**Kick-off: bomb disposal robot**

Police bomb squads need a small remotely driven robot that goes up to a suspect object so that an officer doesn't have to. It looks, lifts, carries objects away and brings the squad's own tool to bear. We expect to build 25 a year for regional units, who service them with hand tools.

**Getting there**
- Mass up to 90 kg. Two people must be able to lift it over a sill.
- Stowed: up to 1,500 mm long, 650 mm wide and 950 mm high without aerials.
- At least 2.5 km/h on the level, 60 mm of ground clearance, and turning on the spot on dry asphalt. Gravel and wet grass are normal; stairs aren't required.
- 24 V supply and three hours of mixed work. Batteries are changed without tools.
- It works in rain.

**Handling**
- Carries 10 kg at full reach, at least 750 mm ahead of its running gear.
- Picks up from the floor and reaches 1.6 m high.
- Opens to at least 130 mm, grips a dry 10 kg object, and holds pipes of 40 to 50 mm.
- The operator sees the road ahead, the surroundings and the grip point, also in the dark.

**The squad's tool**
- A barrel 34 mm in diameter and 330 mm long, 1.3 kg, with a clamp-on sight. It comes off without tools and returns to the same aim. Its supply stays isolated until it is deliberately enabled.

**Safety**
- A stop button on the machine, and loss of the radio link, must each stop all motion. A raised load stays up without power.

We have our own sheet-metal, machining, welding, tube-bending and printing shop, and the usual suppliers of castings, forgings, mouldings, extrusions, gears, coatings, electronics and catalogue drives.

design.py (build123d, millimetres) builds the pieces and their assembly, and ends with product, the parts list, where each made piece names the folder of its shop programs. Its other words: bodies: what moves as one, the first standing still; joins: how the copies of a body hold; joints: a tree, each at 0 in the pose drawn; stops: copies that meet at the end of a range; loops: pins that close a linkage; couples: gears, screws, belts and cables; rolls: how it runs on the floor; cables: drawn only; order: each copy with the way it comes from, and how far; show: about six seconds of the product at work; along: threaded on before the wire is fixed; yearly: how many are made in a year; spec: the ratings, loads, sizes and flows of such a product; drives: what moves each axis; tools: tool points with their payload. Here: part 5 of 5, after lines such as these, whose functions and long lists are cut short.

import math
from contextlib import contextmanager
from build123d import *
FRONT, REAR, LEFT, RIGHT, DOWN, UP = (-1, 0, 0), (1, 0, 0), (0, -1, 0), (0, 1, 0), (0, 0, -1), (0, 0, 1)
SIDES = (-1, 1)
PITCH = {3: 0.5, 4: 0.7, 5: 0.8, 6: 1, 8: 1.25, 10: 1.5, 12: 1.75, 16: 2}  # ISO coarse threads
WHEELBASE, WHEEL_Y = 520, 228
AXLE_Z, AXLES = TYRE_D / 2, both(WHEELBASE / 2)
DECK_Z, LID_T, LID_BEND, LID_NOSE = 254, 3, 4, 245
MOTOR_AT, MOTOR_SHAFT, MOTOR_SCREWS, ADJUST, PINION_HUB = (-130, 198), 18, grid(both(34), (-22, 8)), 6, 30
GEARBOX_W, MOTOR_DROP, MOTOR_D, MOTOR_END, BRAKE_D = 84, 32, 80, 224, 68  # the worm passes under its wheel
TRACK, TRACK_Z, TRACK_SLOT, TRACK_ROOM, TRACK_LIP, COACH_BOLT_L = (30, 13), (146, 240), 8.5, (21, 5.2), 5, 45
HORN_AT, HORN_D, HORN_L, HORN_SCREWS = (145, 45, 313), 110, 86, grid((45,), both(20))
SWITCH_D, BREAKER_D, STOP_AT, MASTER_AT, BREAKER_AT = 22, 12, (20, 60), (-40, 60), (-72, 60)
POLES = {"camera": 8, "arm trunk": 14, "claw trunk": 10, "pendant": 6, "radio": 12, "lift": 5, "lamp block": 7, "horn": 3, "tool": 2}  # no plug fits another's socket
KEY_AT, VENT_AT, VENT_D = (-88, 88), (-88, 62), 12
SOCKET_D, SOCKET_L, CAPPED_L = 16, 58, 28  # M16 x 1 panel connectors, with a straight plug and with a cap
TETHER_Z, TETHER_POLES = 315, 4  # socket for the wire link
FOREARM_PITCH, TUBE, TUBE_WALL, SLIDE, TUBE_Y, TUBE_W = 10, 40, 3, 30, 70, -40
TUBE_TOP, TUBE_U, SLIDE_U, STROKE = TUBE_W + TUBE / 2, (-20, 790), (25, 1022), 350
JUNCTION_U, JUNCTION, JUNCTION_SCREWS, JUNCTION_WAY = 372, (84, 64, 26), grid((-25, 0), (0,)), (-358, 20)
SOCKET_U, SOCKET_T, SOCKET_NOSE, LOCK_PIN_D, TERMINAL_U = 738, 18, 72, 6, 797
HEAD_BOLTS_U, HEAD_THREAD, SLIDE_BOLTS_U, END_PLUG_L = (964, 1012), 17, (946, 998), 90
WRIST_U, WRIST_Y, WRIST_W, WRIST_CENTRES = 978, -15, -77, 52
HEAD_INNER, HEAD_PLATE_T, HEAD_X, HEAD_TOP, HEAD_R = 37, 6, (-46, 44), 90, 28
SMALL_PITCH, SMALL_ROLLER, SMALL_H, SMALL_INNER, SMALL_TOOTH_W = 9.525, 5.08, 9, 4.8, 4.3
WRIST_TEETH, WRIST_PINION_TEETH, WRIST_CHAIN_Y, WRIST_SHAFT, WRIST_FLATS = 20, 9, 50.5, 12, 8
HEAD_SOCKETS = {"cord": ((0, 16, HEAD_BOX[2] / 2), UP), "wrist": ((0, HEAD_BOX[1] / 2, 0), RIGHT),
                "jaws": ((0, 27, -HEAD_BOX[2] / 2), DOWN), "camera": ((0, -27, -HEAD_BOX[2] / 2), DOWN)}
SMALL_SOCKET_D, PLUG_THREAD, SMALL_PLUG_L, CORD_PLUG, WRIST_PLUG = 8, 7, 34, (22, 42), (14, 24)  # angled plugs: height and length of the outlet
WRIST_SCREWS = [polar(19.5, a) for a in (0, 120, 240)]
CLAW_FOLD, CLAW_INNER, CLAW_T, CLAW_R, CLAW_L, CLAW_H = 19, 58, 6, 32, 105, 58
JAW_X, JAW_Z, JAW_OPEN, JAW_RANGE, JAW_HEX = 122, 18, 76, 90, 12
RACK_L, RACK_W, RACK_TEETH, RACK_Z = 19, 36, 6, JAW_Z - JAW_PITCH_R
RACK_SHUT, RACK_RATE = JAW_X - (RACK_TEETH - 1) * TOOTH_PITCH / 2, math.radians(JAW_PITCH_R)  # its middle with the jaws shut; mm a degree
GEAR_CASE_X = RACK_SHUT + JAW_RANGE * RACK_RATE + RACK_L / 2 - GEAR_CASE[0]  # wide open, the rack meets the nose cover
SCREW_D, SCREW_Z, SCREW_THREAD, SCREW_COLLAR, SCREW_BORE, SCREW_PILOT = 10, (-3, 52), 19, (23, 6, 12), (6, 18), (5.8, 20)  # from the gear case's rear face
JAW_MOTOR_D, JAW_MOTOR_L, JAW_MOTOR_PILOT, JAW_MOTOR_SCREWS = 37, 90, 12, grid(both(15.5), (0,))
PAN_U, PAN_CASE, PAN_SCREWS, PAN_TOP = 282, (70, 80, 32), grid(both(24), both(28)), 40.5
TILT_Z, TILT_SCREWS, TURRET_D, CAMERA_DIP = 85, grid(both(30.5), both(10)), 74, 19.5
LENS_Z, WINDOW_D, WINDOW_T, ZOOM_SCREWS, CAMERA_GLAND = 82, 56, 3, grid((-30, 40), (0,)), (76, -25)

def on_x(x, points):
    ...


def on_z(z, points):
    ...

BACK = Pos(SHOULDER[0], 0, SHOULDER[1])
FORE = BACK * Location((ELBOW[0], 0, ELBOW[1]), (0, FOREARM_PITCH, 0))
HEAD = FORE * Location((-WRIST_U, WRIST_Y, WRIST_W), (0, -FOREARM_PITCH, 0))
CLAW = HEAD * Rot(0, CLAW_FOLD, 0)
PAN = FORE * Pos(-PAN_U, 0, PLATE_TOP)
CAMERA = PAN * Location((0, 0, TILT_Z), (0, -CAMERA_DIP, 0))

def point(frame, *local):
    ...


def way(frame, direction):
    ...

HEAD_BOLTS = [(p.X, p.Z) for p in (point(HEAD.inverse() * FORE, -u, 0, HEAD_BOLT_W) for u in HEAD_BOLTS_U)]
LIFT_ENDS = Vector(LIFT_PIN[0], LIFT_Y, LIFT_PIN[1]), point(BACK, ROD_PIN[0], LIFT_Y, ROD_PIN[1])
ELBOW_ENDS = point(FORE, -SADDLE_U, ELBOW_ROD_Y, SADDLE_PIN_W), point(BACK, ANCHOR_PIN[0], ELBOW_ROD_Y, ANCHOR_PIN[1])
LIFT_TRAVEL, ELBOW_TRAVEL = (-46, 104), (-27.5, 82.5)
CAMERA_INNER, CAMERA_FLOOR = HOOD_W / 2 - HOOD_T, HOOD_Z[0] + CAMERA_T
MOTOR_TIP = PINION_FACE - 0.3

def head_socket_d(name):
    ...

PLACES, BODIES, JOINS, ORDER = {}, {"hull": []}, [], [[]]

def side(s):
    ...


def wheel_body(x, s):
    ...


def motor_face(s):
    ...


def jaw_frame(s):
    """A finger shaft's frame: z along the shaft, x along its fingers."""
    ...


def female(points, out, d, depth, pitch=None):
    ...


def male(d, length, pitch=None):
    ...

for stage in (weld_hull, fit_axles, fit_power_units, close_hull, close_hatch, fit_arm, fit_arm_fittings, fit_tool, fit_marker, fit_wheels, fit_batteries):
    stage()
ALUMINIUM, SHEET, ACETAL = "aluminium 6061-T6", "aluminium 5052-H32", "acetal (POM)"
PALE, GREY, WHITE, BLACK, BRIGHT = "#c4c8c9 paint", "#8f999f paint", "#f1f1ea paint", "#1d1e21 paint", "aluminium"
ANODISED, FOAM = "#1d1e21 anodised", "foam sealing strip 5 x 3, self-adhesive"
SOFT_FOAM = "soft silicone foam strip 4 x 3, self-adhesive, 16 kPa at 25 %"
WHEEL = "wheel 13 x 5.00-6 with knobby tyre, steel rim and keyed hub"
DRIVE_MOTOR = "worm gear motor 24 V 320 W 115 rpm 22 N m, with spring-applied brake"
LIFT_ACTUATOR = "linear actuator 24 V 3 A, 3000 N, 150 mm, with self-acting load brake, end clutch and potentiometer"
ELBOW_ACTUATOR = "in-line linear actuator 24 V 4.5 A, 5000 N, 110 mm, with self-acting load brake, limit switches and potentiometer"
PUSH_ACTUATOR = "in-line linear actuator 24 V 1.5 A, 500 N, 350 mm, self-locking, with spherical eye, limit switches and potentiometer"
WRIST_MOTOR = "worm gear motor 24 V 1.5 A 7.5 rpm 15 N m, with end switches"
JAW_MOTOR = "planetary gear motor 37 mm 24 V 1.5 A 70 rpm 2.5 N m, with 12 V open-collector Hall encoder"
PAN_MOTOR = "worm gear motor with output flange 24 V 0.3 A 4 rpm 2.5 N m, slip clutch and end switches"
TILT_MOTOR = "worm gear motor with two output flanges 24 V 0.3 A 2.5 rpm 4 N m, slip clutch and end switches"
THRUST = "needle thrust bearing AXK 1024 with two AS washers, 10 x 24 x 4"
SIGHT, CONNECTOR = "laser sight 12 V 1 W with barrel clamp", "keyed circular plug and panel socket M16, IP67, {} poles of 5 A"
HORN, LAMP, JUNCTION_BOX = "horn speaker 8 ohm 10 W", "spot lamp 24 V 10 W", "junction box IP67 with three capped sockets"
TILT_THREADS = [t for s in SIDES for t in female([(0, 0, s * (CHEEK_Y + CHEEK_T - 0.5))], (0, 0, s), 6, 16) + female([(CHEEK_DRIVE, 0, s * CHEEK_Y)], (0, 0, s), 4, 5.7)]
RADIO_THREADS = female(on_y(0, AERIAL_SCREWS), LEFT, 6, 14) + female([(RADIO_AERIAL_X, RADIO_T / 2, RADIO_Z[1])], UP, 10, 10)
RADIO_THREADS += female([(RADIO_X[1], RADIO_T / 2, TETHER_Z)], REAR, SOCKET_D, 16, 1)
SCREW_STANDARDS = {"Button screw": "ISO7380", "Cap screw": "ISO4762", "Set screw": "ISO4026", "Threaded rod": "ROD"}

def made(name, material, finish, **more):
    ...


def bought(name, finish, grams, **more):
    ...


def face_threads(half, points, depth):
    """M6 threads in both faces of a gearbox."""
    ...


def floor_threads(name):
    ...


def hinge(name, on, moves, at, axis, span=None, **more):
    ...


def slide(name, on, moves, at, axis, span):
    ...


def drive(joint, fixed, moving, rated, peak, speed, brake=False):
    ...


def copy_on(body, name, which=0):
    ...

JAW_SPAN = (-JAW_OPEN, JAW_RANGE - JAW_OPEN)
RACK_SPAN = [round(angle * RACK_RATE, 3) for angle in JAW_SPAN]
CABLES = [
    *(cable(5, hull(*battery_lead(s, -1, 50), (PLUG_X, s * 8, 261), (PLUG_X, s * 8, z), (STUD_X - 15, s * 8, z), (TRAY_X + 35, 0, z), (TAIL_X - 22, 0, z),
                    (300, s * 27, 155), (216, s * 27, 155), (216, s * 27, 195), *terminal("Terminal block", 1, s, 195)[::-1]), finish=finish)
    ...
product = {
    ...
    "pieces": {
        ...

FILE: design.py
        **made("Box cover", SHEET, GREY),
        **made("Handle plate", ALUMINIUM, WHITE),
        **made("Handle grip", ALUMINIUM, WHITE),
        **made("Finger", ALUMINIUM, WHITE),
        **made("Hood", SHEET, WHITE),
        **made("Hood wall", SHEET, WHITE),
        **made("Lamp box", ALUMINIUM, "#6c6e6e paint"),
        **made("Lamp cradle", SHEET, ANODISED),
        **made("Axle housing", ALUMINIUM, BRIGHT),
        **made("Shoulder tube", ALUMINIUM, PALE),
        **made("Tensioner track", ALUMINIUM, PALE),
        **made("Box pillar", ALUMINIUM, BRIGHT),
        **made("Actuator bracket", ALUMINIUM, BRIGHT),
        **made("Link plate", ALUMINIUM, BRIGHT),
        **made("Spacer", ALUMINIUM, BRIGHT),
        **made("Aerial bracket", ALUMINIUM, BRIGHT),
        **made("Rail", ALUMINIUM, BRIGHT),
        **made("Tool pedestal", ALUMINIUM, BRIGHT),
        **made("Root plug", ALUMINIUM, BRIGHT),
        **made("End plug", ALUMINIUM, BRIGHT),
        **made("Marker clamp", ALUMINIUM, ANODISED),
        **made("Hold-down bar", ALUMINIUM, ANODISED),
        **made("Side plate", ALUMINIUM, ANODISED),
        **made("Anchor bar", ALUMINIUM, ANODISED),
        **made("Shelf", ALUMINIUM, ANODISED),
        **made("Lamp housing", ALUMINIUM, ANODISED),
        **made("Housing cap", ALUMINIUM, ANODISED),
        **made("Elbow beam", ALUMINIUM, ANODISED),
        **made("Outer tube", ALUMINIUM, ANODISED),
        **made("Sliding tube", ALUMINIUM, ANODISED),
        **made("Side bar", ALUMINIUM, ANODISED),
        **made("Tube clamp", ALUMINIUM, ANODISED),
        **made("Lift saddle", ALUMINIUM, ANODISED),
        **made("Camera plate", ALUMINIUM, ANODISED),
        **made("Tie plate", ALUMINIUM, ANODISED),
        **made("Anchor block", ALUMINIUM, ANODISED),
        **made("Tool socket", ALUMINIUM, ANODISED),
        **made("Tool cradle", ALUMINIUM, ANODISED),
        **made("Tool cap", ALUMINIUM, ANODISED),
        **made("Head bracket", ALUMINIUM, ANODISED),
        **made("Probe tube", ALUMINIUM, ANODISED),
        **made("Head plate", ALUMINIUM, ANODISED),
        **made("Head front", ALUMINIUM, ANODISED),
        **made("Claw plate", ALUMINIUM, ANODISED),
        **made("Motor mount", ALUMINIUM, ANODISED),
        **made("Gear case", ALUMINIUM, ANODISED),
        **made("Nose cover", ALUMINIUM, ANODISED),
        **made("Tilt cheek", ALUMINIUM, ANODISED),
        **made("Camera base", ALUMINIUM, ANODISED),
        **made("Camera front", ALUMINIUM, ANODISED),
        **made("Camera back", ALUMINIUM, ANODISED),
        **made("Axle", "steel C45", "zinc steel"),
        **made("Bearing spacer", "free-cutting steel 11SMnPb30", "zinc steel"),
        **made("Hub spacer", "free-cutting steel 11SMnPb30", "zinc steel"),
        **made("Tensioner post", "free-cutting steel 11SMnPb30", "zinc steel"),
        **made("Tensioner", ACETAL, "white plastic"),
        **made("Slide pad", ACETAL, "white plastic"),
        **made("Finger pad", "rubber NR", "black rubber"),
        **made("Pivot bush", "phosphor bronze", "bronze"),
        **made("Rack", "phosphor bronze", "bronze", threads=female([(RACK_L / 2, 0, 0)], REAR, SCREW_D, RACK_L)),
        **made("Pivot shaft", "stainless steel 420", "stainless steel"),
        **made("Clevis pin", "stainless steel 420", "stainless steel"),
        **made("Wrist pin", "stainless steel 420", "stainless steel"),
        **made("Jaw shaft", "alloy steel 42CrMo4", "zinc steel"),
        **made("Jaw screw", "alloy steel 42CrMo4", "blackened steel", threads=[{**male(SCREW_D, 0)[0], "from": (0, 0, SCREW_THREAD), "to": (0, 0, SCREW_Z[1])}]),
        **made("Brass washer", "brass C360", "brass"),
        **made("Control board", "FR4", "green plastic"),
        **made("Guide pad", ACETAL, "white plastic"),
        **made("Shim", "stainless steel 304", "stainless steel"),
        **made("Thin shim", "stainless steel 304", "stainless steel"),
        **made("Camera bracket", SHEET, ANODISED),
        "Tyre": bought(WHEEL, "black rubber", 1500, material="rubber"),
        "Rim": bought(WHEEL, WHITE, 1100, material="steel"),
        "Sprocket": bought("sprocket ISO 083, 26 teeth, bore 20 with keyway", "blackened steel", 360),
        # One hub bears on 34 of the key's flank: 58 MPa at the rated torque of a side, 100 at its peak
        "Double sprocket": bought("double sprocket for two single chains ISO 083, 26 teeth, bore 20 with keyway", "blackened steel", 720),
        "Pinion": bought("sprocket ISO 083, 11 teeth, bore 18 with keyway", "blackened steel", 85),
        "Axle chain": bought("roller chain ISO 083, 108 links", "blackened steel", 575),
        "Motor chain": bought("roller chain ISO 083, 40 links", "blackened steel", 210),
        "Wrist chain": bought("roller chain 06C, 26 links", "nickel", 82),
        "Wrist sprocket": bought("sprocket 06C, 20 teeth, bore 20, three M4", "blackened steel", 140,
                                 threads=female(on_z(CLAW_INNER - WRIST_CHAIN_Y, WRIST_SCREWS), UP, 4, CLAW_INNER - WRIST_CHAIN_Y + SMALL_TOOTH_W / 2)),
        "Wrist pinion": bought("sprocket 06C, 9 teeth, hardened, bore 12 with two flats", "zinc steel", 21),
        "Axle bearing": {"bought": "BEARING 6004"},
        "Axle bearing ring": {"bought": "BEARING 6004"},
        "Thrust bearing": bought(THRUST, "steel", 6),
        "Thrust bearing ring": bought(THRUST, "steel", 3),
        "Marker rod": bought("pultruded glass-fibre rod 8 x 255", "#4f7a45 plastic", 25, material="glass-fibre plastic"),
        "Hatch seal": bought("O-ring 248 x 2.4 EPDM", "black rubber", 4, material="rubber EPDM"),
        "Lip seal": bought("shaft seal 25 x 32 x 4 NBR", "black rubber", 3, material="rubber NBR"),
        "Circlip": bought("circlip DIN 472, 42 x 1.75", "blackened steel", 5, material="spring steel", flexible=True),
        "Axle key": bought("parallel key DIN 6885 A 6 x 6 x 100", "steel", 28),
        "Motor key": bought("parallel key DIN 6885 AB 6 x 6 x 16", "steel", 4),

        "Jaw bush": bought("sintered bronze bush 15 x 21 x 15", "bronze", 17, material="sintered bronze"),
        "Drive motor": bought(DRIVE_MOTOR, BLACK, 5400, threads=face_threads(GEARBOX_W / 2, MOTOR_SCREWS, 14)),
        "Drive shaft": bought(DRIVE_MOTOR, "steel", 560, threads=female([(0, 0, MOTOR_TIP)], UP, 6, 16)),
        "Lift actuator": bought(LIFT_ACTUATOR, BRIGHT, 1100),
        "Pancake motor": bought(LIFT_ACTUATOR, "#b9a569 paint", 750),
        "Lift wiper": bought(LIFT_ACTUATOR, "black plastic", 6),
        "Lift rod": bought(LIFT_ACTUATOR, "chrome", 380),
        "Elbow actuator": bought(ELBOW_ACTUATOR, BLACK, 1600),
        "Elbow rod": bought(ELBOW_ACTUATOR, "chrome", 330),
        "Extension actuator": bought(PUSH_ACTUATOR, BLACK, 1150),
        "Extension rod": bought(PUSH_ACTUATOR, BLACK, 320),
        "Wrist motor": bought(WRIST_MOTOR, "#2e2f30 paint", 1100, threads=face_threads(HEAD_INNER, HEAD_BOLTS, HEAD_THREAD)),
        "Wrist shaft": bought(WRIST_MOTOR, "steel", 70, threads=female([(0, 0, WRIST_CHAIN_Y + 7.5)], UP, 4, 12)),
        "Jaw motor": bought(JAW_MOTOR, BLACK, 350, threads=female(on_x(0, JAW_MOTOR_SCREWS), REAR, 3, 7)),
        "Jaw motor shaft": bought(JAW_MOTOR, "steel", 12),
        "Pan motor": bought(PAN_MOTOR, BLACK, 380, threads=female(on_z(0, PAN_SCREWS), DOWN, 4, 10)),
        "Pan flange": bought(PAN_MOTOR, BLACK, 120, threads=female(on_z(PAN_TOP, TILT_SCREWS), UP, 4, 8)),
        "Tilt motor": bought(TILT_MOTOR, BLACK, 420),
        "Tilt shaft": bought(TILT_MOTOR, BLACK, 110, threads=TILT_THREADS),
        "Lid seal": bought(FOAM, "black rubber", 8, material="foam"),
        "Box seal": bought(FOAM, "black rubber", 3, material="foam"),
        "Wall seal": bought(SOFT_FOAM, "black rubber", 1, material="foam"),
        "Base seal": bought(SOFT_FOAM, "black rubber", 0.6, material="foam"),
        "Cable bush": bought("nylon cable bush for a 6.6 mm hole", "black plastic", 0.2, material="nylon"),
        "Drive controller": bought("two-channel motor controller 24 V 2 x 25 A, 50 A peak", BRIGHT, 260, threads=floor_threads("Drive controller")),
        "Contactor": bought("contactor 24 V 80 A", "black plastic", 220, threads=floor_threads("Contactor")),
        "Terminal block": bought("two-pole stud terminal block, 100 A", "black plastic", 80, threads=floor_threads("Terminal block")),
        "Battery": bought("sealed AGM lead-acid battery 12 V 15 Ah, 151 x 98 x 94, M5 terminals", "dark grey plastic", 4600),
        "Battery case": bought("vented battery case with 40 A fuse and SB 50 quick plug", "black plastic", 260, material="PP"),
        "Battery plug": bought("quick plug SB 50, two poles, 120 A", "grey plastic", 30, material="PC"),
        "Case lid": bought("battery case lid", "black plastic", 45, material="PP"),
        "Horn": bought(HORN, GREY, 380, threads=female(on_z(DECK_Z - HORN_AT[2], HORN_SCREWS), DOWN, 5, 8)),
        "Horn cone": bought(HORN, "black plastic", 40),
        "Stop button": bought("emergency stop button 22 mm, 24 V 6 A", "red plastic", 45, threads=male(SWITCH_D, 12, 1.5)),
        "Master switch": bought("battery master switch 22 mm, 24 V 100 A", "black plastic", 70, threads=male(SWITCH_D, 12, 1.5)),
        "Switch nut": bought("panel nut M22 x 1.5", "zinc steel", 9, threads=female([(0, 0, 5)], UP, SWITCH_D, 5, 1.5)),
        "Breaker": bought("push-button circuit breaker 24 V 5 A, with boot", "black plastic", 15, threads=male(BREAKER_D, 12, 1)),
        "Breaker nut": bought("panel nut M12 x 1", "nickel", 1.4, threads=female([(0, 0, 3)], UP, BREAKER_D, 3, 1)),
        "Cable clip": bought("rubber-lined P-clip DIN 3016, 20 x 12", "zinc steel", 9),
        **{f"Connector {poles} poles": bought(CONNECTOR.format(poles) + ", as a bridging plug with poles 1 and 2 linked" * (name == "pendant"),
                                              "black plastic" if name == "tool" else "nickel", 45, threads=male(SOCKET_D, 12, 1)) for name, poles in POLES.items()},
        "Tether socket": bought(f"keyed circular panel socket M16 with cap, IP67, {TETHER_POLES} poles", "nickel", 32, threads=male(SOCKET_D, 12, 1)),
        "Key switch": bought("key switch 16 mm, IP67, 24 V 4 A", "black plastic", 22, threads=male(SOCKET_D, 14, 1)),
        "Vent plug": bought("membrane vent plug M12 x 1, IP67", "black plastic", 3, threads=male(VENT_D, 10, 1)),
        "Camera vent": bought("membrane vent plug M12 x 1.5, IP67", "black plastic", 3, threads=male(VENT_D, 10, 1.5)),
        "Connector nut": bought("panel nut M16 x 1", "nickel", 3, threads=female([(0, 0, 4)], UP, SOCKET_D, 4, 1)),
        "Grommet": bought("grommet for a 30 mm hole", "black rubber", 3, material="rubber"),
        "Standoff": {"bought": "STANDOFF M3x8"},
        "Radio": bought("command receiver and video transmitter with wire link, permit and arm contacts, 12 V 5 W", WHITE, 520, threads=RADIO_THREADS),
        "Radio aerial": bought("video aerial", "nickel", 55, threads=male(10, 8)),
        "Whip aerial": bought("whip aerial 1.25 m with base", "stainless steel", 95, threads=male(10, 12)),
        "Aerial nut": {"bought": "ISO4035 M10"},
        "Lamp": bought(LAMP, "chrome", 90),
        "Lamp glass": bought(LAMP, "clear", 18, material="glass"),
        "Small camera": bought("sealed colour camera with two white lights, 12 V 2 W", BLACK, 55),
        "Microphone": bought("outdoor microphone 12 V", "white plastic", 40, threads=male(8, 8)),
        "Zoom camera": bought("zoom camera block 12 V 4 W", BLACK, 260, threads=female(on_z(CAMERA_FLOOR, ZOOM_SCREWS), DOWN, 4, 8)),
        "Window": bought("glass disc 56 x 3", "clear", 18, material="glass"),
        "Junction box": bought(JUNCTION_BOX, BLACK, 170, threads=female([(-x, y, 0) for x, y in JUNCTION_SCREWS], DOWN, 4, 10)),
        "Junction caps": bought(JUNCTION_BOX, "chrome", 30),
        "In-line connector": bought("keyed in-line connector IP67, 10 poles, with clip", "nickel", 130),
        "Head box": bought("junction box IP67 with an M16 inlet of 10 poles and M8 sockets of 3, 4 and 6 poles", "#6c6e6e paint", 85,
                           threads=[t for name, (at, out) in HEAD_SOCKETS.items() for t in female([at], out, head_socket_d(name), PLUG_THREAD + 1, 1)]),
        "Cord plug": bought("keyed angled plug M16, IP67, 10 poles of 5 A", "black plastic", 30, threads=male(SOCKET_D, PLUG_THREAD, 1)),
        **{f"{name} plug": bought(f"keyed {form} plug M8, IP67, {poles} poles of {amperes} A", "black plastic", 6, threads=male(SMALL_SOCKET_D, PLUG_THREAD, 1))
           for name, form, poles, amperes in (("Wrist", "angled", 4, 4), ("Jaws", "straight", 6, 2), ("Camera", "straight", 3, 4))},
        "Cord clip": bought("rubber-lined P-clip DIN 3016, 6 x 12", "zinc steel", 5),
        "Cable tie": bought("nylon cable tie 3.6 x 150", "black plastic", 0.6, material="nylon", flexible=True),
        "Lock pin": bought("ball lock pin 6 x 70 with ring", "stainless steel", 35),
        "Tool terminal": bought("two-pole spring terminal with M6 stud", "red plastic", 12, threads=male(6, 12)),
        "Tool barrel": bought("tool barrel 34 x 330", BLACK, 1300, prop=True),
        "Sight": bought(SIGHT, BLACK, 130),
        "Sight lens": bought(SIGHT, "white plastic", 1),
        "Gland M12x1.5": {"bought": "GLAND M12", "finish": "black plastic"},
        "Wing screw M5x35": bought("wing screw DIN 316 M5 x 35", "stainless steel", 8, threads=male(5, 35)),
        "Wide washer M6": bought("washer ISO 7094 M6, 22 x 2", "zinc steel", 5),
        "Wide washer M8": bought("washer ISO 7093 M8, 24 x 2", "zinc steel", 6),
        "Coach bolt": bought("coach bolt DIN 603 M8 x 45", "stainless steel", 23, threads=[{**male(8, COACH_BOLT_L)[0], "from": (0, 0, 22 - COACH_BOLT_L)}]),
        "Post dowel": {"bought": "ISO2338 5x16"},
        "Nut M3": {"bought": "ISO4032 M3"},
        "Nut M5": {"bought": "ISO4032 M5"},
        "Washer M6": bought("washer ISO 7093 M6, 18 x 1.6", "stainless steel", 3),
        "Dowel": {"bought": "ISO2338 8x24"},
        "Wide washer M4": bought("washer ISO 7093 M4, 12 x 1", "zinc steel", 1),
        "Washer M12": {"bought": "ISO7089 M12"},
        "Washer M16": {"bought": "ISO7089 M16"},
        "Lock nut M5": {"bought": "ISO7040 M5"},
        "Lock nut M6": {"bought": "ISO7040 M6"},
        "Lock nut M8": {"bought": "ISO7040 M8"},
        "Lock nut M12": {"bought": "ISO7040 M12"},
        "Dome nut M16": {"bought": "DIN1587 M16", "finish": "blackened steel"},
        "Wing nut M6": {"bought": "DIN315 M6"},
        "E-clip": {"bought": "DIN6799 9"},
        **{name: {"bought": f"{standard} {name.split()[-1]}", "finish": "stainless steel"}
           for name in PLACES for kind, standard in SCREW_STANDARDS.items() if name.startswith(kind)},
    },
    "bodies": BODIES,
    # Screws and the axles' dome nuts are set with thread locker; the feet of box and lamp box, and the screws, bushes and flanges in the skin of
    # hull, box and camera housing, are bedded in sealant. Neither is drawn
    "joins": JOINS,
    "joints": [
        *(hinge(wheel_body(x, s), "hull", wheel_body(x, s), (x, s * WHEEL_Y, AXLE_Z), LEFT) for s in SIDES for x in AXLES),
        *(hinge(f"{side(s)} motor", "hull", f"{side(s)} motor", motor_face(s).position, LEFT) for s in SIDES),
        # Each range is its joint's own. The controller reads the three potentiometers, stops the arm if one reads out of range or fails to follow,
        # and keeps the forearm off the deck and within 70 degrees of level. With the arm raised or extended, it holds the wheels to 0.25 m/s and
        # 0.5 m/s2: the loaded robot then tips only above 2.2 m/s2, and a dead stop brings 3 J of the 10 J that would overturn it
        hinge("shoulder", "hull", "back arm", BACK.position, RIGHT, (-20, 48), after={"elbow": 35}),
        hinge("lift cylinder", "hull", "lift cylinder", LIFT_ENDS[0], RIGHT, (-1, 5)),
        slide("lift rod", "lift cylinder", "lift rod", LIFT_ENDS[1], (LIFT_ENDS[1] - LIFT_ENDS[0]).normalized(), LIFT_TRAVEL),
        hinge("elbow", "back arm", "forearm", FORE.position, RIGHT, (-20, 68)),
        hinge("elbow cylinder", "forearm", "elbow cylinder", ELBOW_ENDS[0], RIGHT, (-6, 1)),
        slide("elbow rod", "elbow cylinder", "elbow rod", ELBOW_ENDS[1], (ELBOW_ENDS[1] - ELBOW_ENDS[0]).normalized(), ELBOW_TRAVEL),
        slide("extension", "forearm", "slide", point(FORE, -SOCKET_U, TUBE_Y, TUBE_W), way(FORE, FRONT), (0, STROKE)),
        hinge("wrist", "slide", "claw", HEAD.position, RIGHT, (0, 160)),
        hinge("wrist motor", "slide", "wrist motor", point(HEAD, 0, 0, WRIST_CENTRES), RIGHT),
        hinge("jaws", "claw", "upper jaw", jaw_frame(1).position, LEFT, JAW_SPAN),
        hinge("lower jaw", "claw", "lower jaw", jaw_frame(-1).position, RIGHT, JAW_SPAN),
        slide("rack", "claw", "rack", point(CLAW, JAW_X, 0, 0), way(CLAW, REAR), RACK_SPAN),
        hinge("jaw screw", "claw", "jaw screw", point(CLAW, GEAR_CASE_X, 0, 0), way(CLAW, REAR)),
        hinge("pan", "forearm", "turret", PAN.position, way(PAN, UP), (-180, 180)),
        hinge("tilt", "turret", "camera", CAMERA.position, RIGHT, (-32, 45)),
    ],
    "loops": [{"between": ["lift rod", "back arm"], "at": LIFT_ENDS[1], "axis": RIGHT},
              {"between": ["elbow rod", "back arm"], "at": ELBOW_ENDS[1], "axis": RIGHT}],
    "stops": [{"joint": "extension", "at": at, "between": ["Extension rod-1", "Extension actuator-1"]} for at in (0, STROKE)]
             + [{"joint": "rack", "at": RACK_SPAN[0], "between": [copy_on("upper jaw", "Finger pad"), copy_on("lower jaw", "Finger pad", -1)]},
                {"joint": "rack", "at": RACK_SPAN[1], "between": ["Rack-1", "Nose cover-1"]}],
    "couples": [
        *({"follows": f"{side(s)} motor", "drive": wheel_body(AXLES[0], s), "belt": f"Motor chain-{k}",
           "between": [f"Pinion-{k}", f"Double sprocket-{k}"]} for k, s in enumerate(SIDES, 1)),
        *({"follows": wheel_body(AXLES[1], s), "drive": wheel_body(AXLES[0], s), "belt": f"Axle chain-{k}",
           "between": [f"Sprocket-{k}", f"Double sprocket-{k}"]} for k, s in enumerate(SIDES, 1)),
        {"follows": "wrist motor", "drive": "wrist", "between": ["Wrist pinion-1", "Wrist sprocket-1"], "belt": "Wrist chain-1"},
        {"follows": "rack", "drive": "jaws", "ratio": RACK_RATE, "between": ["Rack-1", copy_on("upper jaw", "Jaw shaft")]},
        {"follows": "jaw screw", "drive": "rack", "ratio": -360 / PITCH[SCREW_D], "between": ["Jaw screw-1", "Rack-1"]},
        {"follows": "lower jaw", "drive": "rack", "ratio": 1 / RACK_RATE, "between": [copy_on("lower jaw", "Jaw shaft"), "Rack-1"]},
    ],
    "drives": [
        *(drive(wheel_body(AXLES[0], s), f"Drive motor-{k}", f"Drive shaft-{k}", 49, 85, 290, brake=True) for k, s in enumerate(SIDES, 1)),
        # The actuators' levers vary, 97 to 130 mm at the shoulder and 44 to 80 mm at the elbow; the torques hold where the load is greatest
        drive("shoulder", "Lift actuator-1", "Lift rod-1", 320, 380, 3.6, brake=True),
        drive("elbow", "Elbow actuator-1", "Elbow rod-1", 357, 385, 7.4, brake=True),
        # These five have no brake: their screws and worms lock themselves. The jaws' torque is that of both shafts together.
        drive("extension", "Extension actuator-1", "Extension rod-1", 500, 650, 17),
        drive("wrist", "Wrist motor-1", "Wrist shaft-1", 30, 40, 20),
        drive("jaws", "Jaw motor-1", "Jaw motor shaft-1", 22, 28, 11),
        drive("pan", "Pan motor-1", "Pan flange-1", 2.5, 3.5, 24),
        drive("tilt", "Tilt motor-1", "Tilt shaft-1", 4, 5, 15),
    ],
    # The load hangs between the fingers of both jaws, just ahead of the nose cover
    "tools": [{"on": "Nose cover-1", "at": point(CLAW, JAW_X + 45, 0, 0), "payload_kg": 10}],
    "rolls": {"along": FRONT, "wheels": [[wheel_body(x, s), copy_on(wheel_body(x, s), "Tyre")] for s in SIDES for x in AXLES]},
    "cables": CABLES,
    "order": ORDER[0],
    "show": [
        {"move": {"roll": 400, "pan": 35, "tilt": 15}, "seconds": 1.2},
        {"move": {"extension": 320, "wrist": 75, "jaws": 10, "pan": 0}, "seconds": 1.2},
        {"move": {"elbow": -19, "tilt": 5}, "seconds": 0.9},
        {"move": {"jaws": -55}, "seconds": 0.6},
        {"move": {"shoulder": 20, "elbow": 26, "wrist": 110, "tilt": 18, "extension": 150}, "seconds": 1.6},
        {"move": {"roll": 0, "pan": -60}, "seconds": 1},
    ],
    "spec": {"grams": 80000, "volts": 24, "run_hours": 3},
}
